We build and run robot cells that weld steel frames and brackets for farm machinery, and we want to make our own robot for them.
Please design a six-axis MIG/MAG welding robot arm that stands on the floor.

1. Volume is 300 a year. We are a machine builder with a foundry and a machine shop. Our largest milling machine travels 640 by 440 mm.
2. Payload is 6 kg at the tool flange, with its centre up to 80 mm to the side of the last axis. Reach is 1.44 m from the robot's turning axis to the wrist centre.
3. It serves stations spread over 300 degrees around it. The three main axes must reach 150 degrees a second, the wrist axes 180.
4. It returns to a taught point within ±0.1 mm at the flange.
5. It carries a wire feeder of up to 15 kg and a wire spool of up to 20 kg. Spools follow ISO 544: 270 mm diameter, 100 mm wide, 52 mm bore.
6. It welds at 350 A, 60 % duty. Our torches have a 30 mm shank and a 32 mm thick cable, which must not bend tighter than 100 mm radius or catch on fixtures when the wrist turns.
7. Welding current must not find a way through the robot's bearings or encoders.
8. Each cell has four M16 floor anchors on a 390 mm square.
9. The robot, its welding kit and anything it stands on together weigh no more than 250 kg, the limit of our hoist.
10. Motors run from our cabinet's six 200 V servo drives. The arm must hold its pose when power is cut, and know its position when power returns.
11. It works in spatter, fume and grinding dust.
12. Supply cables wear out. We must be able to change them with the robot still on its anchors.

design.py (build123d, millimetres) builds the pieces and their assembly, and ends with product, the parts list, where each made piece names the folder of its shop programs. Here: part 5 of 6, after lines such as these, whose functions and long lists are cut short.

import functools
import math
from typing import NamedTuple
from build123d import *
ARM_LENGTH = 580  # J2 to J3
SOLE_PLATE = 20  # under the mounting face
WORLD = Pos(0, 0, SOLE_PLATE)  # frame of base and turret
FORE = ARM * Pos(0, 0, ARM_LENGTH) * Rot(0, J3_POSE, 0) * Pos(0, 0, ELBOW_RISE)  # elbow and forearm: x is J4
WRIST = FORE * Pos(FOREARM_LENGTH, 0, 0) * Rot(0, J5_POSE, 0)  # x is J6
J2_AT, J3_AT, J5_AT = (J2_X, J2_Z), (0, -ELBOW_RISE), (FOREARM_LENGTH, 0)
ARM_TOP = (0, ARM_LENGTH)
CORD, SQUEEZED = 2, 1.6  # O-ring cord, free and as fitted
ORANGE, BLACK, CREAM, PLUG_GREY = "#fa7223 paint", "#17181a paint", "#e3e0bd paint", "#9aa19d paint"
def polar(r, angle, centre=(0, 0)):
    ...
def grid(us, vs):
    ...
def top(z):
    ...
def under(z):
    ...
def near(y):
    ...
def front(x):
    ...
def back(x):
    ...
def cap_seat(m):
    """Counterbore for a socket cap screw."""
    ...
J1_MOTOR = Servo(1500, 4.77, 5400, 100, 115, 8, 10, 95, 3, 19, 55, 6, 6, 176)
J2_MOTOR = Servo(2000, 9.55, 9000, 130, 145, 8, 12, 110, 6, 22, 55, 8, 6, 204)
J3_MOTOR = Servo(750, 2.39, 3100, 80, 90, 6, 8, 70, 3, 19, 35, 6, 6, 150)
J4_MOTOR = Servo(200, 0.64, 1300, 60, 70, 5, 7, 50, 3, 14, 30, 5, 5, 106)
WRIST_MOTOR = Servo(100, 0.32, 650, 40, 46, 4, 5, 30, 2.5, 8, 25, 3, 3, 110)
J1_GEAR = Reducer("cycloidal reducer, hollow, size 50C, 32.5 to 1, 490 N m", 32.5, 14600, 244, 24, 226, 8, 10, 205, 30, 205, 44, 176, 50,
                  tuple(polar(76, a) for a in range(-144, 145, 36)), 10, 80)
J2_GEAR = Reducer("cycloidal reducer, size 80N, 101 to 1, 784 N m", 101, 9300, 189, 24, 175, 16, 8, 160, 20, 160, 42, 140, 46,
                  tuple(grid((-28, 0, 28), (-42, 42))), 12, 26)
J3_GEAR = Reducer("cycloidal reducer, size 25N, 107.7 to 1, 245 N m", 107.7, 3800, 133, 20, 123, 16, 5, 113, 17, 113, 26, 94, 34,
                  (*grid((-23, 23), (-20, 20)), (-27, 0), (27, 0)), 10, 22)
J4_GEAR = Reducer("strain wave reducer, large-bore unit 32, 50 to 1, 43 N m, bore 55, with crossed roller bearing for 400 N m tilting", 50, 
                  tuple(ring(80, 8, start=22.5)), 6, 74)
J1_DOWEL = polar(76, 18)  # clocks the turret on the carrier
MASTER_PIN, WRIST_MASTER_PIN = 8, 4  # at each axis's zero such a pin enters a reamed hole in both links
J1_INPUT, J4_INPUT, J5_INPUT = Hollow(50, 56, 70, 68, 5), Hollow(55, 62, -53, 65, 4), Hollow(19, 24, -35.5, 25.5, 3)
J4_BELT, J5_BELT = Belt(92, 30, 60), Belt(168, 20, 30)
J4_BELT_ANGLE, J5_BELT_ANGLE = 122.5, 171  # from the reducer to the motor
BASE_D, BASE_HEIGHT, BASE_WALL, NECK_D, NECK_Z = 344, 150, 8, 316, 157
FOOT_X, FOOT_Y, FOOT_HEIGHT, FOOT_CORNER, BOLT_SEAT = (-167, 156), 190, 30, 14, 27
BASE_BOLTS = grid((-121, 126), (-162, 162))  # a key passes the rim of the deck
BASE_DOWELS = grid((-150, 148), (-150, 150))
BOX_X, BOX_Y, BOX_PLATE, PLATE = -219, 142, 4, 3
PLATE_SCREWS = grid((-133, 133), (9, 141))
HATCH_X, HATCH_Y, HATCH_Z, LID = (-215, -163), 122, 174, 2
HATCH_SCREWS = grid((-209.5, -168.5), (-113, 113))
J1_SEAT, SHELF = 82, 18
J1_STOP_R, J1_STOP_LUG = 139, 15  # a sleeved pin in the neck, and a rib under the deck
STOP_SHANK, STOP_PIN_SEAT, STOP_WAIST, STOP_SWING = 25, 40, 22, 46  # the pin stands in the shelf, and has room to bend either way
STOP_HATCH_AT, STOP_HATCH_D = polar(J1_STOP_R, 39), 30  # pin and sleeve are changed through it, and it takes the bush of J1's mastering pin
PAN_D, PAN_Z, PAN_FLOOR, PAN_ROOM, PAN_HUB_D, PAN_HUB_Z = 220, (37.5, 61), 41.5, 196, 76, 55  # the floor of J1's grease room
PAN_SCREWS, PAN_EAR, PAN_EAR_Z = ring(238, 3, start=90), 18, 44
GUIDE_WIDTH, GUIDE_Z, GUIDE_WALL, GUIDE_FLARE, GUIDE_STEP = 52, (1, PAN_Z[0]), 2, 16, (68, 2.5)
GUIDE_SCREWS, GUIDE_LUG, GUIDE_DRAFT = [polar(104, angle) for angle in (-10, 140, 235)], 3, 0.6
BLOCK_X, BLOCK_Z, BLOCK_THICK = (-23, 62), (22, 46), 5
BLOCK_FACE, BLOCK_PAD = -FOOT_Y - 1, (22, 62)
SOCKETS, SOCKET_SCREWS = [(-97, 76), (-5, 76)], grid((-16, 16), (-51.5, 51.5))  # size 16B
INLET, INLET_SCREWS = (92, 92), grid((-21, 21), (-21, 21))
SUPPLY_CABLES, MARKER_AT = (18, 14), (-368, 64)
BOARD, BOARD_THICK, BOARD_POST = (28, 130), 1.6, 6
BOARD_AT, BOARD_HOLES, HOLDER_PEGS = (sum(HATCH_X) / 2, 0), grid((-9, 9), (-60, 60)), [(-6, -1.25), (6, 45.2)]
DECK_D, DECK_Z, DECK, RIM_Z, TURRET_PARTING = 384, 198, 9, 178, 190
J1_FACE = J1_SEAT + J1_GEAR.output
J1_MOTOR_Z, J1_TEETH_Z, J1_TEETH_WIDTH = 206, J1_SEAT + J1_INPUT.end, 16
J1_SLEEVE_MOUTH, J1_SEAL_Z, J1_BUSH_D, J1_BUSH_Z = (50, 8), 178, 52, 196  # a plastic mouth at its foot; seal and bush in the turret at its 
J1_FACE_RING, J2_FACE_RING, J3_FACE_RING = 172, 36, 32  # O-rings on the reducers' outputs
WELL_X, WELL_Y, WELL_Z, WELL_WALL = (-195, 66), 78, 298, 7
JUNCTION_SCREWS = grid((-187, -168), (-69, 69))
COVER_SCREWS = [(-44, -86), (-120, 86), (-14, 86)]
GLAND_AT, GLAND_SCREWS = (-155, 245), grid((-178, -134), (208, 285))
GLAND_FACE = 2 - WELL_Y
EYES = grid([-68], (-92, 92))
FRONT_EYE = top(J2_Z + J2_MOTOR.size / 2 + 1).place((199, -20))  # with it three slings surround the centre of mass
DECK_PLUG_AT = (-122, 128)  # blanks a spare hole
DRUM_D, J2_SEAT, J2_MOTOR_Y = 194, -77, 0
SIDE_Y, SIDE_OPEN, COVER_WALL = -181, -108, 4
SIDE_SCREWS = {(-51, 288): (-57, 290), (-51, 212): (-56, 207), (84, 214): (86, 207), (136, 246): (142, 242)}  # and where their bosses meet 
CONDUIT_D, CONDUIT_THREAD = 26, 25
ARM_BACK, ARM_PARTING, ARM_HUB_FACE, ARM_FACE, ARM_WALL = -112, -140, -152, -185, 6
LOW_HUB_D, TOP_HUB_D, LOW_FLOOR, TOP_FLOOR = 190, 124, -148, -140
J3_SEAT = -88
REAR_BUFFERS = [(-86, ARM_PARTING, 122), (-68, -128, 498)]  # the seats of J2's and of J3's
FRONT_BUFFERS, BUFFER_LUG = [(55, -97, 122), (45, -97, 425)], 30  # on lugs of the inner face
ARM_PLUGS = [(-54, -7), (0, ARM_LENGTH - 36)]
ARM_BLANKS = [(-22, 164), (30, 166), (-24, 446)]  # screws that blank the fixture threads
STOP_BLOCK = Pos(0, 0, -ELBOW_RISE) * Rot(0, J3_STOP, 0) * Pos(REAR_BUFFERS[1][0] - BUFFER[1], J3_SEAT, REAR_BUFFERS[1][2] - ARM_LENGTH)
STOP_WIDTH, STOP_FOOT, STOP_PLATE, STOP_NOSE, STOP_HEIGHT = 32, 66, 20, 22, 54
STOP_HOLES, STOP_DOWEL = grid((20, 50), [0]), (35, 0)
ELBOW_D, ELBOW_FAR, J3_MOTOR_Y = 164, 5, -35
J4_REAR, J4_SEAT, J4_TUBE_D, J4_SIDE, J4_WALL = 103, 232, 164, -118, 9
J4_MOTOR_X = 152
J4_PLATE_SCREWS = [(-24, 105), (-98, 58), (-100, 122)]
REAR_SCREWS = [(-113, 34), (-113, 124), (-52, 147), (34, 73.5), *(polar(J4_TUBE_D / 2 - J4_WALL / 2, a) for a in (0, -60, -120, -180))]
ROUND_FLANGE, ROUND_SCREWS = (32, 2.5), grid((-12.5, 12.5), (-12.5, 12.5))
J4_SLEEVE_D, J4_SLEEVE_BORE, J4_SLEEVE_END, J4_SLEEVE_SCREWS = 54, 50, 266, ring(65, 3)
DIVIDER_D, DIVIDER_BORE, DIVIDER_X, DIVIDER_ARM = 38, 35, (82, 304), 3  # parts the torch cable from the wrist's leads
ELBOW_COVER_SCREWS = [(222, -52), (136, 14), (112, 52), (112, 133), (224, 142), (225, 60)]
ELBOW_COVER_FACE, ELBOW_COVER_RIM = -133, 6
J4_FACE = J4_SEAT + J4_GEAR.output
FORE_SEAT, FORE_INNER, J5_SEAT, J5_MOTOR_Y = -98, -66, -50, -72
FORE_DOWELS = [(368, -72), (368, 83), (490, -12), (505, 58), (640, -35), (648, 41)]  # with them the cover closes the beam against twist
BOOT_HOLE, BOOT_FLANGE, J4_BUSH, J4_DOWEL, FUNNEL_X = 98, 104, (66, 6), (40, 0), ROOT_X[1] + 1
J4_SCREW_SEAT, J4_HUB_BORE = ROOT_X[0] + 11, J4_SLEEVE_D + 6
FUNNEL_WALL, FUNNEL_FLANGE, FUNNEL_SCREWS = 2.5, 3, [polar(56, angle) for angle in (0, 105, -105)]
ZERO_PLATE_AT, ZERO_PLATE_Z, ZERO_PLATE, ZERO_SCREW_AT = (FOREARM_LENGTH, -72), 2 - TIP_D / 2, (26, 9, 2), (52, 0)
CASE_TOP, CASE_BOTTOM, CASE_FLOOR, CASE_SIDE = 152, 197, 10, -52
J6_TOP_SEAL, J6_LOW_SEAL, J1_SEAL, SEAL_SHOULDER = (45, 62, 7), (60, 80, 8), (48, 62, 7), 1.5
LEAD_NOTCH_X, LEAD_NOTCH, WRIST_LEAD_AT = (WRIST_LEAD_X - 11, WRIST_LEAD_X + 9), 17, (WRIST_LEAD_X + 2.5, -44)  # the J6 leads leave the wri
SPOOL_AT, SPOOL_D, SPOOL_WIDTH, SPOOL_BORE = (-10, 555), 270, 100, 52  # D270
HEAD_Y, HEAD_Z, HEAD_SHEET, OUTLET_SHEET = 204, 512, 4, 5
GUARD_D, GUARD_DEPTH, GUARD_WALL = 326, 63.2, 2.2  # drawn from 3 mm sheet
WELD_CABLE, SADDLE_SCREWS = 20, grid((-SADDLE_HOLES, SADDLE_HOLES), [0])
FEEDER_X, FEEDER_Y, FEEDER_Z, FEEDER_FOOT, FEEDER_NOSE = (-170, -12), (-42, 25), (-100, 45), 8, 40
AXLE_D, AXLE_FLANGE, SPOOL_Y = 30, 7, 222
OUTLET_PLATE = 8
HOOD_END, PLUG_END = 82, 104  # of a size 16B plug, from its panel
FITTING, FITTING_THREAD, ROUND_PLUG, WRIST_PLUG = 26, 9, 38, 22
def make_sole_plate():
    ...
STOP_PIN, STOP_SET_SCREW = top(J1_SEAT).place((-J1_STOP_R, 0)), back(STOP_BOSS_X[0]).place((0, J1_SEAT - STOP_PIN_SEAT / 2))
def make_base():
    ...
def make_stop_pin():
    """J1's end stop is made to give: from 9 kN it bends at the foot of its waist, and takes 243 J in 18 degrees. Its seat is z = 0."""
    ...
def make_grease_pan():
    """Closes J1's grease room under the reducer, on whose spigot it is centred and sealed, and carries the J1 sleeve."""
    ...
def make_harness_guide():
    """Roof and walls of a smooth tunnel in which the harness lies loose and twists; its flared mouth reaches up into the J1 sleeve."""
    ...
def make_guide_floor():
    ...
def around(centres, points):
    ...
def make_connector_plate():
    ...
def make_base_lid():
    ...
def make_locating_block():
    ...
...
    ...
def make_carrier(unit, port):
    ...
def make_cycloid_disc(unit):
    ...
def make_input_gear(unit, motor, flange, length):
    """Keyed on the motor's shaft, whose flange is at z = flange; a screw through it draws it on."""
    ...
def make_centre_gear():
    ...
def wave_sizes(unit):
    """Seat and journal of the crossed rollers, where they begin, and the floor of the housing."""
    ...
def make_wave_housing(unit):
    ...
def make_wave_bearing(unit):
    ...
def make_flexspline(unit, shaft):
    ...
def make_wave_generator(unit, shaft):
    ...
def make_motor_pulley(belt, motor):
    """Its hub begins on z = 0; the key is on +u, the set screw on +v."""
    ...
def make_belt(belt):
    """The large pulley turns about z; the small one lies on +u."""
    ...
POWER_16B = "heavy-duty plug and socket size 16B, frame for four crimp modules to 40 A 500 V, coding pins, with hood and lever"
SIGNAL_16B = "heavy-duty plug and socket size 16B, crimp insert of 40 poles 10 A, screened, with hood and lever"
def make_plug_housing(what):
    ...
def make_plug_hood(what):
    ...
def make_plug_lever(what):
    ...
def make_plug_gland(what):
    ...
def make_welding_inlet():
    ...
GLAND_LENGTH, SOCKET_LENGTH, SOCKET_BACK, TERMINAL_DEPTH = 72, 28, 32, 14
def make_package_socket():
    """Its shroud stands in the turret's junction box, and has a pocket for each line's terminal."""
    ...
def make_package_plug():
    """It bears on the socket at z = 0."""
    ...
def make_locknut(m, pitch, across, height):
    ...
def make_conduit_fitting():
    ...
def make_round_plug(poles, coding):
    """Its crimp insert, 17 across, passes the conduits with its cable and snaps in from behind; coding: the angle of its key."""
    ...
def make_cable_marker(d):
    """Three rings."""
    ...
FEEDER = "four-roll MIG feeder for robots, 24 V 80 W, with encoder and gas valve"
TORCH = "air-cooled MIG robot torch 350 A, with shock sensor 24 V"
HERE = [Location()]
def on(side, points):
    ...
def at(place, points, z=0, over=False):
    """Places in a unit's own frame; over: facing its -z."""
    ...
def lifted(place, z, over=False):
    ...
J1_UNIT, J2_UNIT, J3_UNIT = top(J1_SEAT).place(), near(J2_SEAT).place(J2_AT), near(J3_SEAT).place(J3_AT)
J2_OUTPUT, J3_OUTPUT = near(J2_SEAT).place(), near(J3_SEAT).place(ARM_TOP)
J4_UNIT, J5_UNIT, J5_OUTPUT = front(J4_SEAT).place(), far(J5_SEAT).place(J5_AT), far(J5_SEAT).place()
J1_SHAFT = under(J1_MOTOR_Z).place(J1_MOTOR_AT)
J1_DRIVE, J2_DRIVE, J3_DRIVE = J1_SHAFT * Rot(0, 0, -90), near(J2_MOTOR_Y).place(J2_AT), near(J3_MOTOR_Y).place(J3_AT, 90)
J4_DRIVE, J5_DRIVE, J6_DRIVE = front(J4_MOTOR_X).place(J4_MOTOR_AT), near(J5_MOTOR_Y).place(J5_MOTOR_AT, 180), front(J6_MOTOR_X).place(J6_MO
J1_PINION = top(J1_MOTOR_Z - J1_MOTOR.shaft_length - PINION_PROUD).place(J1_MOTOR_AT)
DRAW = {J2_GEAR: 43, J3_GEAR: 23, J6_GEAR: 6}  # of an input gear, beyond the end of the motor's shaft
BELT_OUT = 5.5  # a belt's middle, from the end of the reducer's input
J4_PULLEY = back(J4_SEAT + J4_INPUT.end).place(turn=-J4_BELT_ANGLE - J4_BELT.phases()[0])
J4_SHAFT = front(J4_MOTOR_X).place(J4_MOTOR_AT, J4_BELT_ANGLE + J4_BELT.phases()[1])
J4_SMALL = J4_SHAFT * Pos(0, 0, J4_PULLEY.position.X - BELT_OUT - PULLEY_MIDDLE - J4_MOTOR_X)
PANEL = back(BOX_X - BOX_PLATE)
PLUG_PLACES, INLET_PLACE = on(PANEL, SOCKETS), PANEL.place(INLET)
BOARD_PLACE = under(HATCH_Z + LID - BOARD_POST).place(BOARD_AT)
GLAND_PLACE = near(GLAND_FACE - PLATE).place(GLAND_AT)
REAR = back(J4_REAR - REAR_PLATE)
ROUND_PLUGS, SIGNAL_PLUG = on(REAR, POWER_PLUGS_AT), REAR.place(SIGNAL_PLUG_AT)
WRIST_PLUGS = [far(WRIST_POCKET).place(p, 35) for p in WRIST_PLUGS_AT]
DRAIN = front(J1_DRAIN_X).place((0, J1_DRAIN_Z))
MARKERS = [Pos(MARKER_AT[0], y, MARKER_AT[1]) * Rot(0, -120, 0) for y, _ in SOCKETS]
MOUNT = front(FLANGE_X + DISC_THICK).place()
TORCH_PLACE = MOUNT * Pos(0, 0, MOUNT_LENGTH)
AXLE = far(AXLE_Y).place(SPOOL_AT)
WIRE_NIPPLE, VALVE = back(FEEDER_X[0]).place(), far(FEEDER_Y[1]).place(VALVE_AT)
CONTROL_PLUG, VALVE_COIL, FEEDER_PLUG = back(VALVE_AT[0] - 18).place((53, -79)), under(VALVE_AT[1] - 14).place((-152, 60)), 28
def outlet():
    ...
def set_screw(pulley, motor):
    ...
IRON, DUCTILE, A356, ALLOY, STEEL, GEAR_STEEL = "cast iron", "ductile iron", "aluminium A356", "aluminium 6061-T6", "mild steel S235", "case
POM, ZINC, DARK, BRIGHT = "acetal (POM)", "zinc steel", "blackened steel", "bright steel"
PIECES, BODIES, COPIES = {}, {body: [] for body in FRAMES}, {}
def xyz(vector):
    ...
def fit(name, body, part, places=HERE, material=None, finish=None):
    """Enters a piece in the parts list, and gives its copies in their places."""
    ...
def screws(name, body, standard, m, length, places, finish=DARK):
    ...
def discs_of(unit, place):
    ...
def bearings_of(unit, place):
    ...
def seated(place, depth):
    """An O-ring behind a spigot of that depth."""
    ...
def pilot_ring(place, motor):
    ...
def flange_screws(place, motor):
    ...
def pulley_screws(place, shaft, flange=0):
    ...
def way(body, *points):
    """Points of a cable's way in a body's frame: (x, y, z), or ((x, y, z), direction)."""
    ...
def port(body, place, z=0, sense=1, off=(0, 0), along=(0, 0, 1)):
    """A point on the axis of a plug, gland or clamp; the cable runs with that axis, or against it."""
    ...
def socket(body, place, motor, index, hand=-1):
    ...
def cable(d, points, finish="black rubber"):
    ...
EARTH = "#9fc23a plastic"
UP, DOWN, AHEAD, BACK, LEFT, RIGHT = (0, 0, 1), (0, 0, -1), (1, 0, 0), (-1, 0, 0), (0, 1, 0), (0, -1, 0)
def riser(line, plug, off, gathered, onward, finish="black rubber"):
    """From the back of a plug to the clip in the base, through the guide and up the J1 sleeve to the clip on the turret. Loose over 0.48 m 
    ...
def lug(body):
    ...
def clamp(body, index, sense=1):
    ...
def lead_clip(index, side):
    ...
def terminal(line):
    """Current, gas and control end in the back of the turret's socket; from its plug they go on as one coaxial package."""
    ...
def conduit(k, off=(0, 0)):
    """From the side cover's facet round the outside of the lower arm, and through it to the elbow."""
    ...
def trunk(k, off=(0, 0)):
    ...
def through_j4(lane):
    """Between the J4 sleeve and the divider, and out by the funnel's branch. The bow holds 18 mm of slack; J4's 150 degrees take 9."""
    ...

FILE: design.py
def j6_lead(index, d, start, root, beam, loop):
    """Power or encoder: along the forearm, through J5 and round a slack loop under the wrist cap to its plug in the wrist arm, and on to the motor.
    It is loose over 0.36 m or more from the last clip to that plug, and twists 330 degrees a metre at most."""
    side = 1 - 2 * index
    z = 2.6 * side

    def over_pulley(along, y, rise):
        return (polar(along, J5_BELT_ANGLE, J5_AT)[0] + 0.4 * side, y, polar(along, J5_BELT_ANGLE, J5_AT)[1] + z), (polar(-1, J5_BELT_ANGLE)[0], rise, polar(-1, J5_BELT_ANGLE)[1])

    return [cable(d, start + through_j4(2 + index) + way("forearm", *root) + lead_clip(0, side) + lead_clip(1, side) + way("forearm", *beam) + lead_clip(2, side)
                  + way("forearm", over_pulley(50, -96.5, -0.6), over_pulley(26, -105, 0), over_pulley(13.5, -105, 0), (over_pulley(-1.5, -90, 0)[0], LEFT))
                  + way("wrist", *loop) + port("wrist", WRIST_PLUGS[index], 8, off=(-WRIST_PLUG / 2, 0), along=AHEAD)),
            cable(d, port("wrist", WRIST_PLUGS[index], 8, off=(WRIST_PLUG / 2, 0), along=AHEAD) + way("wrist", ((WRIST_LEAD_AT[0] + z, WRIST_LEAD_AT[1], -32), DOWN), ((WRIST_LEAD_AT[0] + z, -43, -50), DOWN))
                  + socket("wrist", J6_DRIVE, WRIST_MOTOR, index))]

def cables():
    power, signal = PLUG_PLACES
    upper_arm, wrist = ROUND_PLUGS
    runs = [
        # from the cabinet and the welding source
        *(cable(d, port("base", plug, PLUG_END) + port("base", marker, -10) + port("base", marker, 10) + way("base", (-446, y, 8), ((-530, y, d / 2 - SOLE_PLATE), BACK)))
          for d, plug, marker, (y, _) in zip(SUPPLY_CABLES, PLUG_PLACES, MARKERS, SOCKETS)),
        cable(WELD_CABLE, port("base", INLET_PLACE, 78) + way("base", (-352, 92, 68), (-404, 92, 10), ((-484, 92, 10 - SOLE_PLATE), BACK))),
        cable(5, port("base", BOARD_PLACE, BOARD_THICK + 6, off=(0, -46)) + way("base", (-192, 35, 133), (-199, 11, 115), (-205, -30, 112), (-177, -38, 128), (-176, -4, 119))
              + port("base", signal, -12, off=(8, -32))),  # with slack to draw the board out
        # J1 and J2 motors
        riser("J1 power", power, (-8, -26), [(-163, -88, 76), (-155, -42, 31), (-146, -2, 23), (-150, 84, 42)], way("turret", (-7, -8, 238)) + socket("turret", J1_DRIVE, J1_MOTOR, 0)),
        riser("J1 encoder", signal, (-8, -14), [(-181, 7, 83), (-167, 47, 65), (-146, 78, 48)], way("turret", (-7, -29, 269), (-19, -45, 311)) + socket("turret", J1_DRIVE, J1_MOTOR, 1)),
        riser("J2 power", power, (8, -10), [(-174, -65, 76), (-183, 6, 45), (-178, 54, 28), (-152, 88, 17)], way("turret", (10, 22, 259), ((18.5, WELL_Y - 14, 270), LEFT), (19, WELL_Y + 14, 275), (26, 122, 316), (44, 114, 430), (92, 108, 504)) + socket("turret", J2_DRIVE, J2_MOTOR, 0)),
        riser("J2 encoder", signal, (8, -14), [(-180, 13, 74), (-166, 39, 40), (-152, 66, 18)], way("turret", (23, 30, 262), ((28, WELL_Y - 14, 270), LEFT), (28, WELL_Y + 10, 272), (40, 128, 310), (76, 166, 421), (105, 186, 491)) + socket("turret", J2_DRIVE, J2_MOTOR, 1)),
        # earth: from the power plug to base, turret and elbow
        cable(4, port("base", power, -12, -1, (0, 36)) + lug("base"), EARTH),
        riser("turret earth", power, (6, 32), [(-182, -37, 43), (-172, 14, 42), (-148, 55, 42)], way("turret", (21, -16, 251), (42, -29, 254), (56, -40, 232)) + lug("turret"), EARTH),
        riser("elbow earth", power, (-6, 32), [(-188, -56, 69), (-184, 6, 63), (-156, 58, 50)], way("turret", (15, -41, 262), (8, -WELL_Y, 256)) + trunk(0, (0, -5)) + way("elbow", (176, -110, 40), (176, -111, 76)) + lug("elbow"), EARTH),
        # signal and power trunks of J3 to J6, each in its conduit; the power trunk ends in two tails
        *(cable(CONDUIT_D, conduit(k), "#121314 plastic") for k in (0, 1)),
        riser("signal trunk", signal, (0, 14), [(-185, 6, 56), (-168, 55, 32), (-147, 79, 22)], way("turret", (0, -16, 280), (4, -WELL_Y, 266)) + trunk(0, (0, 2)) + way("elbow", (169, -88, 18), (151, -73, 31)) + port("elbow", SIGNAL_PLUG, -10)),
        riser("power trunk", power, (0, 12), [((-171, -103, 54), (1, 0, -0.6)), ((-138, -75, 21), (0.2, 1, -0.5)), ((-186, 17, 22), (-0.6, 0.9, 0.2)), ((-188, 65, 31), (0.5, 1, 0.1))],
              way("turret", (5, -19, 262), (17, -WELL_Y, 276)) + trunk(1)),
        cable(10, port("elbow", ELBOW_INLETS[1], -FITTING_THREAD, -1) + way("elbow", (196, -100, 6), (164, -96, 40)) + port("elbow", upper_arm, -10)),
        cable(7, port("elbow", ELBOW_INLETS[1], -FITTING_THREAD, -1) + way("elbow", (190, -88, 6), (160, -72, 36)) + port("elbow", wrist, -10)),
        # a power lead and an encoder lead for each of J3 to J6
        cable(9, port("elbow", upper_arm, ROUND_PLUG, off=(0, 4)) + way("elbow", (26, -82, 18), (26, -40, -44), (36, 30, -80), (21, 81, -127), (-25, 75, -150)) + socket("elbow", J3_DRIVE, J3_MOTOR, 0, 1)),
        cable(5, port("elbow", SIGNAL_PLUG, ROUND_PLUG, off=(-3, 4)) + way("elbow", (40, -52, -10), (44, -26, -48), (48, 36, -80), (30, 100, -128), (-22, 104, -162)) + socket("elbow", J3_DRIVE, J3_MOTOR, 1, 1)),
        cable(6, port("elbow", upper_arm, ROUND_PLUG, off=(0, -5)) + way("elbow", (34, -96, 60), (12, -88, 90)) + socket("elbow", J4_DRIVE, J4_MOTOR, 0)),
        cable(5, port("elbow", SIGNAL_PLUG, ROUND_PLUG, off=(-3, -4)) + way("elbow", (28, -66, 40), (14, -60, 90)) + socket("elbow", J4_DRIVE, J4_MOTOR, 1)),
        cable(5, port("elbow", wrist, ROUND_PLUG, off=(3, -3)) + way("elbow", (43, -33, 24)) + through_j4(0) + way("forearm", (353, -84, 16), (333, -86, -12)) + socket("forearm", J5_DRIVE, WRIST_MOTOR, 0)),
        cable(4.5, port("elbow", SIGNAL_PLUG, ROUND_PLUG, off=(3, -4)) + way("elbow", (47, -34, 9)) + through_j4(1) + way("forearm", (342, -64, -22), (326, -89, -15)) + socket("forearm", J5_DRIVE, WRIST_MOTOR, 1)),
        *j6_lead(0, 5, port("elbow", wrist, ROUND_PLUG, off=(-3, 3)) + way("elbow", (37, -49, 27), (46, -30, 3)), [(330, -59, -8), (350, -68, -10)], [(472, -75, 45), (527, -79, 30)],
                 [((1.5, -34, 2.6), LEFT), (-7, -20, 3), (-32, -19, -5), (-35, -19, -22), (-15, -18, -36), (25, -19, -8), (52, -20, -3), (62, -26, 1), (80, -46, 17)]),
        *j6_lead(1, 4.5, port("elbow", SIGNAL_PLUG, ROUND_PLUG, off=(3, 4)) + way("elbow", (38, -39, 0), (49, -20, -10)), [(334, -59, -15), (362, -70, -13)], [(478, -77, 36), (527, -80, 23)],
                 [((1.5, -34, -2.6), LEFT), (-5, -21, -2), (-27, -18, -8), (-29, -19, -23), (-15, -20, -31), (20, -18, -4), (46, -19, 1), (56, -24, 4), (70, -43, 8)]),
        # the welding package: through J1 and round its motor, then outside in the clamps to the feeder
        riser("welding", INLET_PLACE, (0, -6), [(-133, 113, 28)], way("turret", (-13, 41, 307), (-53, 58, 328), (-125, 51, 300), (-151, 4, 252)) + terminal("welding")),
        riser("gas", INLET_PLACE, (-6, 8), [(-177, 94, 61), (-150, 106, 26)], way("turret", (-37, 52, 264), (-86, 59, 263), (-122, 38, 259), (-143, -8, 255)) + terminal("gas")),
        riser("control", INLET_PLACE, (6, 8), [(-169, 115, 68), (-141, 119, 46)], way("turret", (-46, 54, 285), (-74, 63, 301), (-148, 51, 284), (-161, 3, 263)) + terminal("control")),
        cable(WELD_CABLE, port("turret", GLAND_PLACE, GLAND_LENGTH - TERMINAL_DEPTH) + port("turret", GLAND_PLACE, GLAND_LENGTH) + way("turret", (-140, -204, 226), (-90, -228, 211), (-20, -228, 212), (60, -223, 233)) + clamp("turret", 0)
              + way("turret", (186, -263, 311), (181, -340, 353), (117, -428, 385)) + way("arm", (-68, -447, -38), (-108, -407, 15), (-88, -345, 67), (-16, -257, 110))  # the slack for J2 stands out sideways
              + clamp("arm", 0, -1) + way("arm", (-16, -224, 300)) + clamp("arm", 1)
              + way("arm", (-4, -212, 529)) + way("elbow", (5, -196, -170), (45, -182, -104), (104, -174, -52)) + clamp("elbow", 0, -1) + clamp("elbow", 1)
              + way("elbow", (112, -158, 112), (68, -132, 96), (46, -118, 30), (40, -96, -36), (22, -52, -68), ((FEEDER_X[1] - 8, -22, -72), (-1, 0.5, 0))), "#3b3d40 plastic"),
        cable(7, way("elbow", (48, -120, 34), (30, -92, -20), (-12, -68, -70), (-69, -58, -93), (-151, -56, -99), (-204, -14, -108), (-204, 26, -98))
              + port("elbow", VALVE, 12, off=(-18, 6), along=AHEAD)),  # gas
        cable(7, way("elbow", (48, -120, 34), (36, -84, -22), (-12, -58, -80), (-70, -66, -101), (-150, -65, -107), (-200, -4, -124), (-230, 30, -112), (-230, 50, -90))
              + port("elbow", CONTROL_PLUG, FEEDER_PLUG, -1)),  # control
        cable(5, port("elbow", VALVE_COIL, FEEDER_PLUG - 10, off=(7.5, 0), along=AHEAD) + way("elbow", (-124, 61, -129), (-100, 61, -137), (-73, 61, -126), (-55, 61, -100), ((-61, 60, -80), (-0.5, 0, 1)))),  # the gas valve's lead
        # torch cable, the shock sensor's lead, and the wire's conduit
        cable(32, way("elbow", ((FEEDER_NOSE, 0, 0), AHEAD), ((J4_REAR, 0, 0), AHEAD)) + way("forearm", ((DIVIDER_X[1] - 6, 0, 0), AHEAD), (362, 7, -14), (440, 36, -48), (520, 40, -46), (600, 36, -26))
              + way("wrist", (34, 16, -6), ((CASE_TOP - 20, 0, 0), AHEAD)) + port("flange", MOUNT, -3), "#101112 plastic"),
        cable(6, port("flange", TORCH_PLACE, 17, off=(0, -27), along=(0, -0.3, 1)) + port("flange", TORCH_PLACE, 44, off=(0, -32)) + port("flange", TORCH_PLACE, 76, off=(0, -30))
              + port("flange", TORCH_PLACE, 103, off=(0, -21.5), along=(0, 0.4, 1))),
        cable(6, port("flange", TORCH_PLACE, 16, off=(-5, -27), along=(-1, 0.3, 0.7)) + port("flange", TORCH_PLACE, 42, off=(-26, -2), along=(-0.1, 1, 0.6))
              + port("flange", TORCH_PLACE, 52, off=(-10, 20), along=(1, 0.1, 0)), "white plastic"),
        cable(16, port("elbow", WIRE_NIPPLE, 24) + way("elbow", (-230, 0, -2), (-266, 2, -16)), "#3b3d40 plastic"),
        cable(11, way("elbow", (-266, 2, -16), (-306, 3, -67), (-335, 3, -146), (-342, 3, -250))
              + way("turret", (134, 50, 1023), (73, 85, 736), (16, 105, 508), (-24, 128, 384), (-54, 192, 268), (-84, 216, 166)) + way("base", (-174, 218, 84), (-310, 218, 6 - SOLE_PLATE)),
              "#fa7a2e plastic"),
        cable(1.2, way("turret", (SPOOL_AT[0] - 85.5, SPOOL_Y + 20, SPOOL_AT[1] - 82.5)) + port("turret", AXLE * Pos(0, 0, -GUARD_WALL) * WIRE_HOLE, -3, along=(0, -0.8, 1))
              + port("turret", outlet(), -OUTLET_SHEET) + port("turret", outlet(), OUTLET_PLATE + 46), "copper"),  # the wire
    ]
    return runs


# ================================================================ joins and order of assembly
def copies(*names):
    """A piece's name stands for all its copies, a copy's name for itself."""
    return [copy for name in names for copy in ([f"{name}-{k + 1}" for k in range(len(COPIES[name]))] if name in COPIES else [name])]


def place_of(copy):
    name, number = copy.rsplit("-", 1)
    return COPIES[name][int(number) - 1]


def put(travel, *names, come=UP, frame=None):
    """One step. come: the way it comes from, in the frame given or else in its first piece's own."""
    names = copies(*names)
    frame = frame or place_of(names[0])
    return [{"put": names, "from": xyz((frame * Pos(*come)).position - frame.position), "travel": travel}]


def each(travel, *names, come=UP):
    """Screws and the like, each along its own axis: one step for each direction."""
    steps = {}
    for copy in copies(*names):
        step = put(travel, copy, come=come)[0]
        steps.setdefault(tuple(step["from"]), step | {"put": []})["put"].append(copy)
    return list(steps.values())


def first(*names):
    return [{"put": copies(*names)}]


def group(name, steps, travel, come, frame):
    return [{"group": name, "steps": steps}] + put(travel, "@" + name, come=come, frame=frame)


def motor(joint):
    return [f"{joint} {part}" for part in ("stator", "rotor", "brake", "encoder")]


def cycloid(joint):
    return [f"{joint} {part}" for part in ("reducer case", "carrier", "main bearing", "cycloid disc", "centre gear" if joint == "J1" else "input gear")]


def wave(joint):
    return [f"{joint} {part}" for part in ("reducer housing", "flexspline", "output bearing", "wave generator")]


def belt_motor(joint):
    return (first(f"{joint} motor plate") + put(40, *motor(joint), come=DOWN) + each(14, f"{joint} motor screw") + put(30, f"{joint} motor pulley") + each(10, f"{joint} pulley set screw"))


def joins():
    pressed = [("Base dowel", "Sole plate"), ("Board standoff", "Base lid"), ("J1 sleeve", "J1 grease pan"), ("J1 sleeve seal", "Turret"), ("J1 output seal", "J1 reducer case"), ("Harness bush", "Turret"), ("J6 bearing inner ring", "Spindle"), ("J6 top seal", "Gear case"), ("J6 flange seal", "Case floor"),
               ("Floor dowel", "Gear case"), ("Case dowel", "Gear case"), ("Tool dowel", "Spindle"), ("J1 dowel", "J1 carrier"), ("J4 dowel", "J4 flexspline"), ("J1 stop sleeve", "J1 stop pin"), ("Hatch cap", "Turret"),
               ("Stop block dowel", "Elbow"), ("Cover dowel", "Forearm"), ("Mastering cap", "Forearm"), ("Torch dowel", "Torch mount"), ("J2 output seal", "J2 reducer case"), ("J3 output seal", "J3 reducer case")]
    welded = [("Post", "Post foot"), ("Head floor", "Post"), ("Spool head", "Head floor")]
    glued = [("Motor collar", "Rear plate"), ("Guide floor", "Harness guide"), ("Wrist plug", "Wrist arm"), ("Wrist encoder plug", "Wrist arm"), ("Lead seal", "Wrist arm")]
    kinds = {"press": pressed, "weld": welded, "glue": glued, "snap": [("J6 circlip", "Spindle")]}
    return [[copy, f"{other}-1", kind] for kind, pairs in kinds.items() for name, other in pairs for copy in copies(name)]


def belt(joint):
    return [{"put": [f"{joint} belt-1"], "in_place": "wound"}]  # slipped over both pulleys, and tensioned by sliding the motor plate


def earth(number):
    return put(4, f"Earth washer-{number}") + put(8, f"Earth lug-{number}") + put(14, f"Earth screw-{number}")


def order():
    elbow = (first("Elbow") + each(30, "J3 case ring") + group("J3 reducer", first(*cycloid("J3")) + put(16, "J3 output seal", come=DOWN), 90, RIGHT, WORLD) + each(40, "J3 case screw") + each(60, "J3 motor ring", come=DOWN) + put(90, *motor("J3"), come=DOWN)
             + each(70, "J3 motor screw") + each(70, "J3 draw screw")
             + group("J4 reducer", first(*wave("J4")) + put(20, "J4 input pulley") + each(20, "J4 pulley screw"), 80, AHEAD, FORE) + each(24, "J4 case screw")
             + group("J4 motor", belt_motor("J4"), 100, BACK, FORE) + each(70, "J4 plate screw") + belt("J4")
             + group("rear plate", first("Rear plate") + put(6, "Motor collar") + each(20, "Round plug", "Wrist power plug", "Signal plug") + each(44, "Round plug screw"), 90, BACK, FORE) + each(16, "Rear plate screw")
             + put(190, "J4 sleeve") + put(230, "J4 divider", come=BACK) + each(24, "J4 sleeve screw") + each(16, "Elbow conduit fitting") + earth(3)
             + each(20, "Stop block dowel") + put(20, "Stop block", come=RIGHT) + each(40, "Stop block screw"))
    gear_case = (first("Gear case") + each(50, "J6 top seal") + each(12, "Floor dowel") + each(12, "Case dowel")
                 + group("spindle", first("Spindle") + each(12, "Tool dowel") + put(40, "Retainer", come=DOWN) + put(40, "J6 bearing inner ring", "J6 bearing outer ring", come=DOWN) + put(20, "J6 circlip", come=DOWN), 60, AHEAD, WRIST)
                 + each(34, "Retainer screw") + put(34, "J6 gearhead housing", "J6 gearhead output", "J6 input gear", come=DOWN) + put(20, "Motor adapter") + each(36, "J6 gearhead screw")
                 + put(40, *motor("J6"), come=DOWN) + each(16, "J6 motor screw") + each(60, "J6 draw screw")
                 + group("split pinion", first("J6 pinion") + put(8, "J6 pinion spring", come=AHEAD, frame=WRIST) + put(12, "J6 pinion half") + put(16, "J6 pinion cap"), 34, AHEAD, WRIST) + each(34, "J6 pinion screw")
                 + group("case floor", first("Case floor") + each(14, "J6 flange seal"), 24, AHEAD, WRIST) + each(22, "Floor screw")
                 + put(150, "Motor hood", come=BACK) + each(14, "Hood screw", "Hood blanking screw") + put(8, "Duct lid", come=DOWN) + each(12, "Duct lid screw") + put(70, "Spindle liner"))
    stand = (first("Post foot") + put(10, "Post") + put(10, "Head floor") + put(10, "Spool head", come=LEFT))
    base = (first("Base") + each(10, "Locating block") + each(16, "Block screw")
            + group("J1 reducer", first(*cycloid("J1")) + each(16, "J1 dowel") + put(14, "J1 output seal", frame=WORLD) + put(12, "J1 wheel") + each(24, "J1 wheel screw") + each(6, "J1 output ring"), 130, UP, WORLD) + each(100, "J1 case screw")
            + each(140, "J1 stop pin") + each(26, "J1 stop sleeve") + each(80, "Stop pin screw"))
    # The turret lies upside down in a cradle, and the base is lowered on to it. They are screwed together, closed by the pan, whose sleeve is watched into its seal through the well, and turned over.
    swivel = (first("Turret") + each(60, "J1 sleeve seal") + group("base", base, 90, DOWN, WORLD) + each(110, "J1 output screw")
              + group("grease pan", first("J1 grease pan") + put(24, "J1 sleeve") + each(150, "J1 pan ring"), 200, DOWN, WORLD) + each(80, "J1 pan screw") + each(80, "Drain pipe")
              + group("harness guide", first("Harness guide") + put(6, "Guide floor", come=DOWN), 60, DOWN, WORLD) + each(50, "Harness guide screw"))
    # The harness is drawn in from the well, through sleeve and guide, and clamped through the connector opening: the robot stays on its anchors.
    lower_clip = [{"group": "lower clip", "steps": first("Clip bracket") + put(10, "Harness clip-1") + each(12, "Base clip screw")},
                  {"put": ["@lower clip"], "path": [[-2.5, 0, 0], [0, 0, 7], [-50, 0, 0], [0, -8, 11], [-90, 0, 0]]}]
    base_bolts = [{"put": [bolt], "path": [[0, 0, 60], [0, y, 0]]} for bolt, y in (("Base bolt-1", -90), ("Base bolt-2", 90))] + put(70, "Base bolt-3", "Base bolt-4")
    return (
        # base and J1
        first("Sole plate") + each(20, "Base dowel") + group("swivel", swivel, 20, UP, WORLD) + base_bolts + put(120, "Harness bush") + lower_clip + each(100, "Clip bracket screw") + earth(1)
        + group("harness bracket", first("Harness bracket") + put(10, "Harness clip-2") + each(12, "Turret clip screw"), 120, UP, WORLD) + each(20, "Harness bracket screw")
        + earth(2) + each(14, "Harness grommet", "Lead grommet") + each(110, "J1 motor ring", come=DOWN)
        + group("J1 motor", first(*motor("J1")) + put(60, "J1 pinion", come=DOWN) + each(6, "J1 pinion washer") + each(20, "J1 pinion screw"), 170, UP, WORLD) + each(110, "J1 motor screw")
        # J2 and the lower arm
        + each(40, "J2 case ring") + group("J2 reducer", first(*cycloid("J2")) + put(14, "J2 output seal", come=DOWN), 110, RIGHT, WORLD)
        + each(46, "J2 case screw") + each(20, "J2 motor ring", come=DOWN) + put(70, *motor("J2"), come=DOWN) + each(30, "J2 motor screw")
        + each(80, "J2 draw screw") + each(10, "J2 output ring")
        + group("lower arm", first("Lower arm") + each(16, "Buffer", "Arm blanking screw"), 60, RIGHT, WORLD) + each(10, "J2 output washer") + each(56, "J2 output screw") + each(10, "J3 output ring", come=DOWN)
        # J3 and J4
        + group("elbow", elbow, 110, LEFT, WORLD) + each(50, "J3 output screw")
        # forearm and J5
        + put(52, "J4 sleeve bush") + each(16, "J4 dowel") + put(60, "Forearm", come=AHEAD) + each(90, "J4 output washer") + each(120, "J4 output screw") + put(100, "Cable funnel", come=AHEAD) + each(14, "Funnel screw")
        + each(14, "Cover dowel") + put(6, "Zero plate") + each(10, "Zero plate screw") + put(50, *wave("J5")) + each(20, "J5 case screw") + put(24, "J5 input pulley")
        + group("J5 motor", belt_motor("J5"), 150, RIGHT, WORLD) + each(36, "J5 plate screw") + each(36, "Lead clip") + each(40, "Lead clip screw") + belt("J5")
        + put(12, "J5 pulley flange") + each(24, "J5 pulley screw") + put(24, "Pulley guard", come=RIGHT) + each(30, "Pulley guard screw")
        # wrist and J6
        + put(72, "J5 liner") + put(44, "Wrist arm", come=LEFT) + each(14, "J5 output screw")
        + group("gear case", gear_case, 60, LEFT, WORLD) + each(20, "Gear case screw", "Zero mark screw") + each(30, "Wrist plug", "Wrist encoder plug") + put(24, "Lead seal", come=LEFT) + put(24, "Wrist cap", come=LEFT) + each(20, "Cap screw")
        # grease, battery, plugs and covers
        + each(6, "Grease plug ring") + each(14, "Grease plug") + each(10, "Hatch cap", "Mastering cap")
        + group("base lid", first("Base lid") + each(12, "Board standoff", come=DOWN) + put(10, "Battery board") + each(10, "Board screw"), 250, LEFT, WORLD) + each(14, "Base lid screw")
        + group("connector plate", first("Connector plate") + put(20, "Plug housing", "Plug hood", "Plug lever", "Plug gland") + put(20, "Signal housing", "Signal hood", "Signal lever", "Signal gland")
                + put(20, "Welding inlet") + each(14, "Plug screw"), 24, BACK, WORLD) + each(16, "Connector plate screw") + each(20, "Power cable marker", "Signal cable marker")
        + group("gland plate", first("Gland plate") + put(36, "Package socket", "Package plug") + each(32, "Gland nut"), 40, RIGHT, WORLD) + each(14, "Gland plate screw")
        + put(10, "Junction lid") + each(14, "Junction lid screw") + each(24, "Eye bolt") + put(110, "Motor cover") + each(20, "Motor cover screw") + each(14, "Deck plug")
        + group("side cover", first("Side cover") + each(16, "Turret conduit fitting"), 80, RIGHT, WORLD) + each(90, "Side cover screw")
        + put(10, "Elbow cover", come=RIGHT) + each(18, "Elbow cover screw") + put(14, "Forearm cover", come=RIGHT) + each(46, "Forearm cover screw")
        # welding kit
        + each(10, "Clamp bracket") + each(16, "Clamp screw") + each(24, "Saddle") + each(16, "Saddle screw") + each(10, "Saddle nut")
        + put(10, "Feeder bracket") + each(22, "Bracket screw") + put(10, "Feeder insulator")
        + put(20, *(name for name in COPIES if PIECES[name].get("bought") == FEEDER)) + each(12, "Insulating bush") + each(22, "Feeder screw")
        + put(14, "Insulating disc") + each(20, "Tool flange screw") + group("torch mount", first("Torch mount") + each(10, "Torch dowel"), 10, AHEAD, WRIST) + each(32, "Torch mount screw")
        + put(95, *(name for name in COPIES if PIECES[name].get("bought") == TORCH)) + each(14, "Torch set screw")
        + group("spool stand", stand, 10, UP, WORLD) + each(26, "Post screw")
        + put(10, "Outlet arm", come=DOWN) + put(10, "Spool guard-1") + put(70, "Spool axle", "Spool hub") + each(6, "Axle washer-1", "Axle flange washer") + each(32, "Axle bolt-1", "Axle flange bolt")
        + put(120, "Spool", "Wire coil") + each(16, "Spool nut") + put(70, "Spool guard-2", come=DOWN) + each(6, "Axle washer-2") + each(32, "Axle bolt-2")
        + put(10, "Outlet plate", "Outlet coupling") + each(24, "Outlet screw") + each(12, "Outlet nut"))


if __name__ == "__main__":
    assembly = Compound(children=[
        # base and J1
        *fit("Base", "base", make_base(), HERE, IRON, ORANGE),  # Base
        *screws("Base bolt", "base", CAP, 16, 45, on(top(BOLT_SEAT), BASE_BOLTS)),  # Base bolt
        *fit("Sole plate", "base", make_sole_plate(), [WORLD.inverse()], STEEL, BLACK),  # Sole plate
        *fit("Base dowel", "base", make_dowel(8, 30), on(top(-16), BASE_DOWELS[::3])),  # Base dowel
        *fit("Locating block", "base", make_locating_block(), on(near(BLOCK_FACE), grid(BLOCK_X, [0])), STEEL, ZINC),  # Locating block
        *screws("Block screw", "base", FLAT, 5, 12, on(near(BLOCK_FACE - BLOCK_THICK), grid(BLOCK_X, BLOCK_Z))),  # Block screw
        *fit("Connector plate", "base", make_connector_plate(), [front(BOX_X - BOX_PLATE).place()], STEEL, BLACK),  # Connector plate
        *screws("Connector plate screw", "base", BUTTON, 5, 10, on(PANEL, PLATE_SCREWS)),  # Connector plate screw
        *fit("Plug housing", "base", make_plug_housing(POWER_16B), PLUG_PLACES[:1]),  # Plug housing
        *fit("Plug hood", "base", make_plug_hood(POWER_16B), PLUG_PLACES[:1]),  # Plug hood
        *fit("Plug lever", "base", make_plug_lever(POWER_16B), PLUG_PLACES[:1]),  # Plug lever
        *fit("Plug gland", "base", make_plug_gland(POWER_16B), PLUG_PLACES[:1]),  # Plug gland
        *fit("Signal housing", "base", make_plug_housing(SIGNAL_16B), PLUG_PLACES[1:]),  # Signal housing
        *fit("Signal hood", "base", make_plug_hood(SIGNAL_16B), PLUG_PLACES[1:]),  # Signal hood
        *fit("Signal lever", "base", make_plug_lever(SIGNAL_16B), PLUG_PLACES[1:]),  # Signal lever
        *fit("Signal gland", "base", make_plug_gland(SIGNAL_16B), PLUG_PLACES[1:]),  # Signal gland
        *fit("Welding inlet", "base", make_welding_inlet(), [INLET_PLACE]),  # Welding inlet
        *screws("Plug screw", "base", CAP, 4, 8, on(PANEL.up(4), around(SOCKETS, SOCKET_SCREWS) + around([INLET], INLET_SCREWS)), ZINC),  # Plug screw
        *fit("Base lid", "base", make_base_lid(), [Pos(0, 0, HATCH_Z)], STEEL, ORANGE),  # Base lid
        *screws("Base lid screw", "base", BUTTON, 4, 10, on(top(HATCH_Z + LID), HATCH_SCREWS), ORANGE),  # Base lid screw
        *fit("Board standoff", "base", make_clinch_standoff(), at(BOARD_PLACE, BOARD_HOLES, -BOARD_POST)),  # Board standoff
        *fit("Battery board", "base", make_battery_board(), [BOARD_PLACE], "FR4", "green plastic"),  # Battery board
        *screws("Board screw", "base", BUTTON, 3, 6, at(BOARD_PLACE, BOARD_HOLES, BOARD_THICK), ZINC),  # Board screw
        *fit("Power cable marker", "base", make_cable_marker(SUPPLY_CABLES[0]), MARKERS[:1]),  # Power cable marker
        *fit("Signal cable marker", "base", make_cable_marker(SUPPLY_CABLES[1]), MARKERS[1:]),  # Signal cable marker
        *fit("J1 stop pin", "base", make_stop_pin(), [STOP_PIN], "structural steel S355", DARK),  # J1 stop pin
        *fit("J1 stop sleeve", "base", make_stop_sleeve(), lifted(STOP_PIN, NECK_Z - J1_SEAT)),  # J1 stop sleeve
        *screws("Stop pin screw", "base", GRUB, 6, 12, [back(-J1_STOP_R - STOP_SHANK / 2 + 0.01 - 12).place((0, STOP_SET_SCREW.position.Z))]),  # Stop pin screw
        *fit("J1 grease pan", "base", make_grease_pan(), HERE, A356, "aluminium"),  # J1 grease pan
        *fit("J1 pan ring", "base", make_o_ring(J1_GEAR.spigot - 2), seated(J1_UNIT, J1_GEAR.depth)),  # J1 pan ring
        *screws("J1 pan screw", "base", CAP, 6, 30, on(under(PAN_EAR_Z), PAN_SCREWS)),  # J1 pan screw
        *fit("J1 sleeve", "base", make_j1_sleeve(), HERE, "steel C45", BRIGHT),  # J1 sleeve
        *fit("Harness guide", "base", make_harness_guide(), HERE, "ABS", "black plastic"),  # Harness guide
        *fit("Guide floor", "base", make_guide_floor(), [Pos(0, 0, GUIDE_Z[0])], "ABS", "black plastic"),  # Guide floor
        *screws("Harness guide screw", "base", BUTTON, 4, 10, on(under(PAN_Z[0] - GUIDE_LUG), GUIDE_SCREWS), ZINC),  # Harness guide screw
        *fit("Drain pipe", "base", make_drain_pipe(), [DRAIN]),  # Drain pipe
        *fit("J1 reducer case", "base", make_cycloid_case(J1_GEAR), [J1_UNIT]),  # J1 reducer case
        *fit("J1 main bearing", "base", make_main_bearing(J1_GEAR), bearings_of(J1_GEAR, J1_UNIT)),  # J1 main bearing
        *fit("J1 output seal", "base", make_output_seal(J1_GEAR), lifted(J1_UNIT, J1_GEAR.nose, over=True)),  # J1 output seal
        *screws("J1 case screw", "base", CAP, 10, 40, at(J1_UNIT, J1_GEAR.holes(), J1_GEAR.flange)),  # J1 case screw
        *fit("J1 carrier", "turret", make_carrier(J1_GEAR, None), [J1_UNIT]),  # J1 carrier

        *fit("J1 cycloid disc", "turret", make_cycloid_disc(J1_GEAR), discs_of(J1_GEAR, J1_UNIT)),  # J1 cycloid disc
        *fit("J1 output ring", "turret", make_o_ring(J1_FACE_RING), lifted(J1_UNIT, J1_GEAR.output - SQUEEZED / 2)),  # J1 output ring
        *fit("J1 sleeve seal", "turret", make_shaft_seal(*J1_SEAL), [under(J1_SEAL_Z + J1_SEAL[2]).place()]),  # J1 sleeve seal
        *screws("J1 output screw", "turret", CAP, 10, 100, at(J1_UNIT, J1_GEAR.outputs(), 1 - J1_GEAR.depth, over=True)),  # J1 output screw
        *fit("J1 dowel", "turret", make_dowel(8, 20), on(top(J1_FACE - 9), [J1_DOWEL])),  # J1 dowel
        *fit("J1 centre gear", "J1 input", make_centre_gear(), [J1_UNIT]),  # J1 centre gear
        *fit("J1 wheel", "J1 input", make_j1_wheel(), [Pos(0, 0, J1_TEETH_Z)], GEAR_STEEL, BRIGHT),  # J1 wheel
        *screws("J1 wheel screw", "J1 input", CAP, 5, 20, on(top(J1_TEETH_Z + 10), J1_INPUT.holes())),  # J1 wheel screw
        *fit("J1 stator", "turret", make_stator(J1_MOTOR), [J1_DRIVE]),  # J1 stator
        *fit("J1 brake", "turret", make_brake(J1_MOTOR), [J1_DRIVE]),  # J1 brake
        *fit("J1 encoder", "turret", make_encoder(J1_MOTOR), [J1_DRIVE]),  # J1 encoder
        *fit("J1 motor ring", "turret", make_o_ring(J1_MOTOR.pilot), pilot_ring(J1_DRIVE, J1_MOTOR)),  # J1 motor ring
        *screws("J1 motor screw", "turret", CAP, 8, 25, flange_screws(J1_DRIVE, J1_MOTOR)),  # J1 motor screw
        *fit("J1 rotor", "J1 rotor", make_rotor(J1_MOTOR), [J1_SHAFT]),  # J1 rotor
        *fit("J1 pinion", "J1 rotor", make_j1_pinion(), [J1_PINION], GEAR_STEEL, BRIGHT),  # J1 pinion
        *fit("J1 pinion washer", "J1 rotor", make_end_washer(), lifted(J1_PINION, 0, over=True)),  # J1 pinion washer
        *screws("J1 pinion screw", "J1 rotor", HEX, 6, 20, lifted(J1_PINION, -END_WASHER[1], over=True), ZINC),  # J1 pinion screw
        # turret and J2
        *fit("Turret", "turret", make_turret(), HERE, DUCTILE, ORANGE),  # Turret
        *fit("Harness bush", "turret", make_harness_bush(), [Pos(0, 0, J1_BUSH_Z)], POM, "white plastic"),  # Harness bush
        *fit("Motor cover", "turret", make_motor_cover(), HERE, A356, ORANGE),  # Motor cover
        *screws("Motor cover screw", "turret", BUTTON, 5, 16, on(top(WELL_Z + 6), COVER_SCREWS), ORANGE),  # Motor cover screw
        *fit("Junction lid", "turret", make_junction_lid(), [Pos(0, 0, WELL_Z)], STEEL, ORANGE),  # Junction lid
        *screws("Junction lid screw", "turret", BUTTON, 4, 10, on(top(WELL_Z + PLATE), JUNCTION_SCREWS), ORANGE),  # Junction lid screw
        *fit("Gland plate", "turret", make_gland_plate(), [near(GLAND_FACE).place()], STEEL, ORANGE),  # Gland plate
        *screws("Gland plate screw", "turret", BUTTON, 4, 8, on(near(GLAND_FACE - PLATE), GLAND_SCREWS), ORANGE),  # Gland plate screw
        *fit("Package socket", "turret", make_package_socket(), [GLAND_PLACE]),  # Package socket
        *fit("Package plug", "turret", make_package_plug(), lifted(GLAND_PLACE, SOCKET_LENGTH)),  # Package plug
        *fit("Gland nut", "turret", make_locknut(40, 1.5, 46, 6), lifted(GLAND_PLACE, -PLATE, over=True)),  # Gland nut
        *fit("Eye bolt", "turret", make_eye_bolt(), [top(WELL_Z).place(at, math.copysign(35, at[1])) for at in EYES] + [FRONT_EYE]),  # Eye bolt
        *fit("Hatch cap", "turret", make_blind_plug(STOP_HATCH_D), on(top(DECK_Z), [STOP_HATCH_AT])),  # Hatch cap
        *fit("Deck plug", "turret", make_screw_plug(), on(top(DECK_Z + 1), [DECK_PLUG_AT])),  # Deck plug
        *fit("Side cover", "turret", make_side_cover(), HERE, A356, ORANGE),  # Side cover
        *screws("Side cover screw", "turret", CAP, 6, 80, on(near(SIDE_Y + cap_seat(6)[1]), SIDE_SCREWS), ORANGE),  # Side cover screw
        *fit("Turret conduit fitting", "turret", make_conduit_fitting(), TURRET_OUTLETS),  # Turret conduit fitting
        *fit("J2 reducer case", "turret", make_cycloid_case(J2_GEAR), [J2_UNIT]),  # J2 reducer case
        *fit("J2 output seal", "turret", make_output_seal(J2_GEAR), lifted(J2_UNIT, J2_GEAR.nose, over=True)),  # J2 output seal
        *fit("J2 main bearing", "turret", make_main_bearing(J2_GEAR), bearings_of(J2_GEAR, J2_UNIT)),  # J2 main bearing
        *fit("J2 case ring", "turret", make_o_ring(J2_GEAR.spigot - 2), seated(J2_UNIT, J2_GEAR.depth)),  # J2 case ring
        *screws("J2 case screw", "turret", CAP, 8, 40, at(J2_UNIT, J2_GEAR.holes(), J2_GEAR.flange), ORANGE),  # J2 case screw
        *fit("J2 stator", "turret", make_stator(J2_MOTOR), [J2_DRIVE]),  # J2 stator
        *fit("J2 brake", "turret", make_brake(J2_MOTOR), [J2_DRIVE]),  # J2 brake
        *fit("J2 encoder", "turret", make_encoder(J2_MOTOR), [J2_DRIVE]),  # J2 encoder
        *fit("J2 motor ring", "turret", make_o_ring(J2_MOTOR.pilot), pilot_ring(J2_DRIVE, J2_MOTOR)),  # J2 motor ring
        *screws("J2 motor screw", "turret", CAP, 8, 25, flange_screws(J2_DRIVE, J2_MOTOR)),  # J2 motor screw
        *fit("J2 rotor", "J2 rotor", make_rotor(J2_MOTOR), [J2_DRIVE]),  # J2 rotor
        *fit("J2 input gear", "J2 rotor", make_input_gear(J2_GEAR, J2_MOTOR, J2_SEAT - J2_MOTOR_Y, DRAW[J2_GEAR]), [J2_UNIT]),  # J2 input gear
        *screws("J2 draw screw", "J2 rotor", CAP, 6, 55, lifted(J2_DRIVE, J2_MOTOR.shaft_length + DRAW[J2_GEAR])),  # J2 draw screw
        # lower arm
        *fit("Lower arm", "arm", make_lower_arm(), HERE, DUCTILE, ORANGE),  # Lower arm
        *fit("J2 carrier", "arm", make_carrier(J2_GEAR, ARM_PLUGS[0]), [J2_OUTPUT]),  # J2 carrier
        *fit("J2 cycloid disc", "arm", make_cycloid_disc(J2_GEAR), discs_of(J2_GEAR, J2_OUTPUT)),  # J2 cycloid disc
        *fit("J2 output washer", "arm", make_washer(12), on(near(LOW_FLOOR), J2_GEAR.outputs()), finish=ORANGE),  # J2 output washer
        *screws("J2 output screw", "arm", CAP, 12, 45, on(near(LOW_FLOOR - WASHERS[12][2]), J2_GEAR.outputs()), ORANGE),  # J2 output screw
        *fit("J3 carrier", "arm", make_carrier(J3_GEAR, (ARM_PLUGS[1][0], ARM_PLUGS[1][1] - ARM_LENGTH)), [J3_OUTPUT]),  # J3 carrier
        *fit("J3 cycloid disc", "arm", make_cycloid_disc(J3_GEAR), discs_of(J3_GEAR, J3_OUTPUT)),  # J3 cycloid disc
        *screws("J3 output screw", "arm", CAP, 10, 35, on(near(TOP_FLOOR), J3_GEAR.outputs(ARM_TOP)), ORANGE),  # J3 output screw
        *fit("J2 output ring", "arm", make_o_ring(J2_FACE_RING), lifted(J2_OUTPUT, J2_GEAR.output + SQUEEZED / 2)),  # J2 output ring
        *fit("J3 output ring", "arm", make_o_ring(J3_FACE_RING), lifted(J3_OUTPUT, J3_GEAR.output + SQUEEZED / 2)),  # J3 output ring
        *fit("Buffer", "arm", make_buffer(), [back(x).place((y, z)) for x, y, z in REAR_BUFFERS] + [front(x).place((y, z)) for x, y, z in FRONT_BUFFERS]),  # Buffer
        *screws("Arm blanking screw", "arm", BUTTON, 6, 8, on(near(ARM_FACE), ARM_BLANKS), ORANGE),  # Arm blanking screw
        # elbow, J3 and J4
        *fit("Elbow", "elbow", make_elbow(), HERE, A356, ORANGE),  # Elbow
        *fit("Stop block", "elbow", make_stop_block(), [STOP_BLOCK], "steel C45", BLACK),  # Stop block
        *screws("Stop block screw", "elbow", CAP, 10, 30, [STOP_BLOCK * place for place in on(near(cap_seat(10)[1] - STOP_PLATE), STOP_HOLES)]),  # Stop block screw
        *fit("Stop block dowel", "elbow", make_dowel(8, 30), [STOP_BLOCK * near(16).place(STOP_DOWEL)]),  # Stop block dowel
        *fit("J3 reducer case", "elbow", make_cycloid_case(J3_GEAR), [J3_UNIT]),  # J3 reducer case
        *fit("J3 output seal", "elbow", make_output_seal(J3_GEAR), lifted(J3_UNIT, J3_GEAR.nose, over=True)),  # J3 output seal
        *fit("J3 main bearing", "elbow", make_main_bearing(J3_GEAR), bearings_of(J3_GEAR, J3_UNIT)),  # J3 main bearing
        *fit("J3 case ring", "elbow", make_o_ring(J3_GEAR.spigot - 2), seated(J3_UNIT, J3_GEAR.depth)),  # J3 case ring
        *screws("J3 case screw", "elbow", CAP, 5, 30, at(J3_UNIT, J3_GEAR.holes(), J3_GEAR.flange), ORANGE),  # J3 case screw
        *fit("J3 stator", "elbow", make_stator(J3_MOTOR), [J3_DRIVE]),  # J3 stator
        *fit("J3 brake", "elbow", make_brake(J3_MOTOR), [J3_DRIVE]),  # J3 brake
        *fit("J3 encoder", "elbow", make_encoder(J3_MOTOR), [J3_DRIVE]),  # J3 encoder
        *fit("J3 motor ring", "elbow", make_o_ring(J3_MOTOR.pilot), pilot_ring(J3_DRIVE, J3_MOTOR)),  # J3 motor ring
        *screws("J3 motor screw", "elbow", CAP, 6, 20, flange_screws(J3_DRIVE, J3_MOTOR)),  # J3 motor screw
        *fit("J3 rotor", "J3 rotor", make_rotor(J3_MOTOR), [J3_DRIVE]),  # J3 rotor
        *fit("J3 input gear", "J3 rotor", make_input_gear(J3_GEAR, J3_MOTOR, J3_SEAT - J3_MOTOR_Y, DRAW[J3_GEAR]), [J3_UNIT * Rot(0, 0, 90)]),  # J3 input gear
        *screws("J3 draw screw", "J3 rotor", CAP, 6, 35, lifted(J3_DRIVE, J3_MOTOR.shaft_length + DRAW[J3_GEAR])),  # J3 draw screw
        *fit("J4 reducer housing", "elbow", make_wave_housing(J4_GEAR), [J4_UNIT]),  # J4 reducer housing
        *fit("J4 output bearing", "elbow", make_wave_bearing(J4_GEAR), lifted(J4_UNIT, wave_sizes(J4_GEAR)[2])),  # J4 output bearing
        *screws("J4 case screw", "elbow", CAP, 5, 20, at(J4_UNIT, J4_GEAR.holes(), J4_GEAR.flange), ORANGE),  # J4 case screw
        *fit("J4 wave generator", "J4 input", make_wave_generator(J4_GEAR, J4_INPUT), [J4_PULLEY * Rot(180, 0, 0) * Pos(0, 0, -J4_INPUT.end)]),  # J4 wave generator
        *fit("J4 input pulley", "J4 input", make_input_pulley(J4_BELT, J4_GEAR, J4_INPUT), [J4_PULLEY], ALLOY, "aluminium"),  # J4 input pulley
        *screws("J4 pulley screw", "J4 input", CAP, 4, 14, pulley_screws(J4_PULLEY, J4_INPUT)),  # J4 pulley screw
        *fit("J4 motor plate", "elbow", make_j4_motor_plate(), [front(J4_MOTOR_X).place()], STEEL, ZINC),  # J4 motor plate
        *screws("J4 plate screw", "elbow", CAP, 4, 14, on(back(J4_MOTOR_X), J4_PLATE_SCREWS)),  # J4 plate screw
        *fit("J4 stator", "elbow", make_stator(J4_MOTOR), [J4_DRIVE]),  # J4 stator
        *fit("J4 brake", "elbow", make_brake(J4_MOTOR), [J4_DRIVE]),  # J4 brake
        *fit("J4 encoder", "elbow", make_encoder(J4_MOTOR), [J4_DRIVE]),  # J4 encoder
        *screws("J4 motor screw", "elbow", CAP, 5, 12, flange_screws(J4_DRIVE, J4_MOTOR)),  # J4 motor screw
        *fit("J4 rotor", "J4 rotor", make_rotor(J4_MOTOR), [J4_SHAFT]),  # J4 rotor
        *fit("J4 motor pulley", "J4 rotor", make_motor_pulley(J4_BELT, J4_MOTOR), [J4_SMALL]),  # J4 motor pulley
        *screws("J4 pulley set screw", "J4 rotor", GRUB, 4, 5, set_screw(J4_SMALL, J4_MOTOR)),  # J4 pulley set screw
        *fit("J4 belt", "elbow", make_belt(J4_BELT), [front(J4_PULLEY.position.X - BELT_OUT).place(turn=J4_BELT_ANGLE)]),  # J4 belt
        *fit("Rear plate", "elbow", make_rear_plate(), [front(REAR.level).place()], "aluminium 5052-H32", ORANGE),  # Rear plate
        *screws("Rear plate screw", "elbow", BUTTON, 4, 12, on(REAR, REAR_SCREWS), ORANGE),  # Rear plate screw
        *fit("Motor collar", "elbow", make_motor_collar(), [front(J4_REAR).place()], "foam", "black rubber"),  # Motor collar
        *fit("Round plug", "elbow", make_round_plug("12 poles, 400 V, four of 20 A and eight of 8 A", 0), ROUND_PLUGS[:1]),  # Round plug
        *fit("Wrist power plug", "elbow", make_round_plug("12 poles, 400 V 8 A", 120), ROUND_PLUGS[1:]),  # Wrist power plug
        *fit("Signal plug", "elbow", make_round_plug("19 poles, screened, 50 V 7 A", 240), [SIGNAL_PLUG]),  # Signal plug
        *screws("Round plug screw", "elbow", CAP, 3, 6, [p for plug in (*ROUND_PLUGS, SIGNAL_PLUG) for p in at(plug, ROUND_SCREWS, ROUND_FLANGE[1])], ZINC),  # Round plug screw
        *fit("J4 sleeve", "elbow", make_j4_sleeve(), [REAR.place()], ALLOY, "aluminium"),  # J4 sleeve
        *fit("J4 divider", "elbow", make_j4_divider(), HERE, "PA12", "black plastic"),  # J4 divider
        *screws("J4 sleeve screw", "elbow", BUTTON, 4, 12, on(REAR.up(4 + DIVIDER_ARM), J4_SLEEVE_SCREWS), ZINC),  # J4 sleeve screw
        *fit("Elbow conduit fitting", "elbow", make_conduit_fitting(), ELBOW_INLETS),  # Elbow conduit fitting
        *fit("Elbow cover", "elbow", make_elbow_cover(), HERE, A356, ORANGE),  # Elbow cover
        *screws("Elbow cover screw", "elbow", BUTTON, 4, 14, on(near(J4_SIDE - ELBOW_COVER_RIM), ELBOW_COVER_SCREWS), ORANGE),  # Elbow cover screw
        # forearm and J5
        *fit("Forearm", "forearm", make_forearm(), HERE, A356, ORANGE),  # Forearm
        *fit("J4 flexspline", "forearm", make_flexspline(J4_GEAR, J4_INPUT), [J4_UNIT]),  # J4 flexspline
        *fit("J4 dowel", "forearm", make_dowel(6, 16), on(front(J4_FACE - 8), [J4_DOWEL])),  # J4 dowel
        *fit("J4 output washer", "forearm", make_washer(6), on(front(J4_SCREW_SEAT), J4_GEAR.outputs())),  # J4 output washer
        *screws("J4 output screw", "forearm", CAP, 6, 30, on(front(J4_SCREW_SEAT + WASHERS[6][2]), J4_GEAR.outputs())),  # J4 output screw
        *fit("J4 sleeve bush", "forearm", make_j4_bush(), [front(J4_FACE + 0.1).place()], POM, "white plastic"),  # J4 sleeve bush
        *fit("Cable funnel", "forearm", make_cable_funnel(), HERE, "PA12", "black plastic"),  # Cable funnel
        *screws("Funnel screw", "forearm", BUTTON, 4, 10, on(front(FUNNEL_X + FUNNEL_FLANGE), FUNNEL_SCREWS)),  # Funnel screw
        *fit("Mastering cap", "forearm", make_blind_plug(MASTER_PIN), [J4_MASTER]),  # Mastering cap
        *fit("Zero plate", "forearm", make_zero_plate(), on(under(ZERO_PLATE_Z), [ZERO_PLATE_AT]), STEEL, ZINC),  # Zero plate
        *screws("Zero plate screw", "forearm", CAP, 3, 6, on(under(ZERO_PLATE_Z - ZERO_PLATE[2]), [ZERO_PLATE_AT])),  # Zero plate screw
        *fit("Cover dowel", "forearm", make_spring_dowel(5, 16), on(near(FORE_SEAT + 10), FORE_DOWELS)),  # Cover dowel
        *fit("Forearm cover", "forearm", make_forearm_cover(), HERE, A356, ORANGE),  # Forearm cover
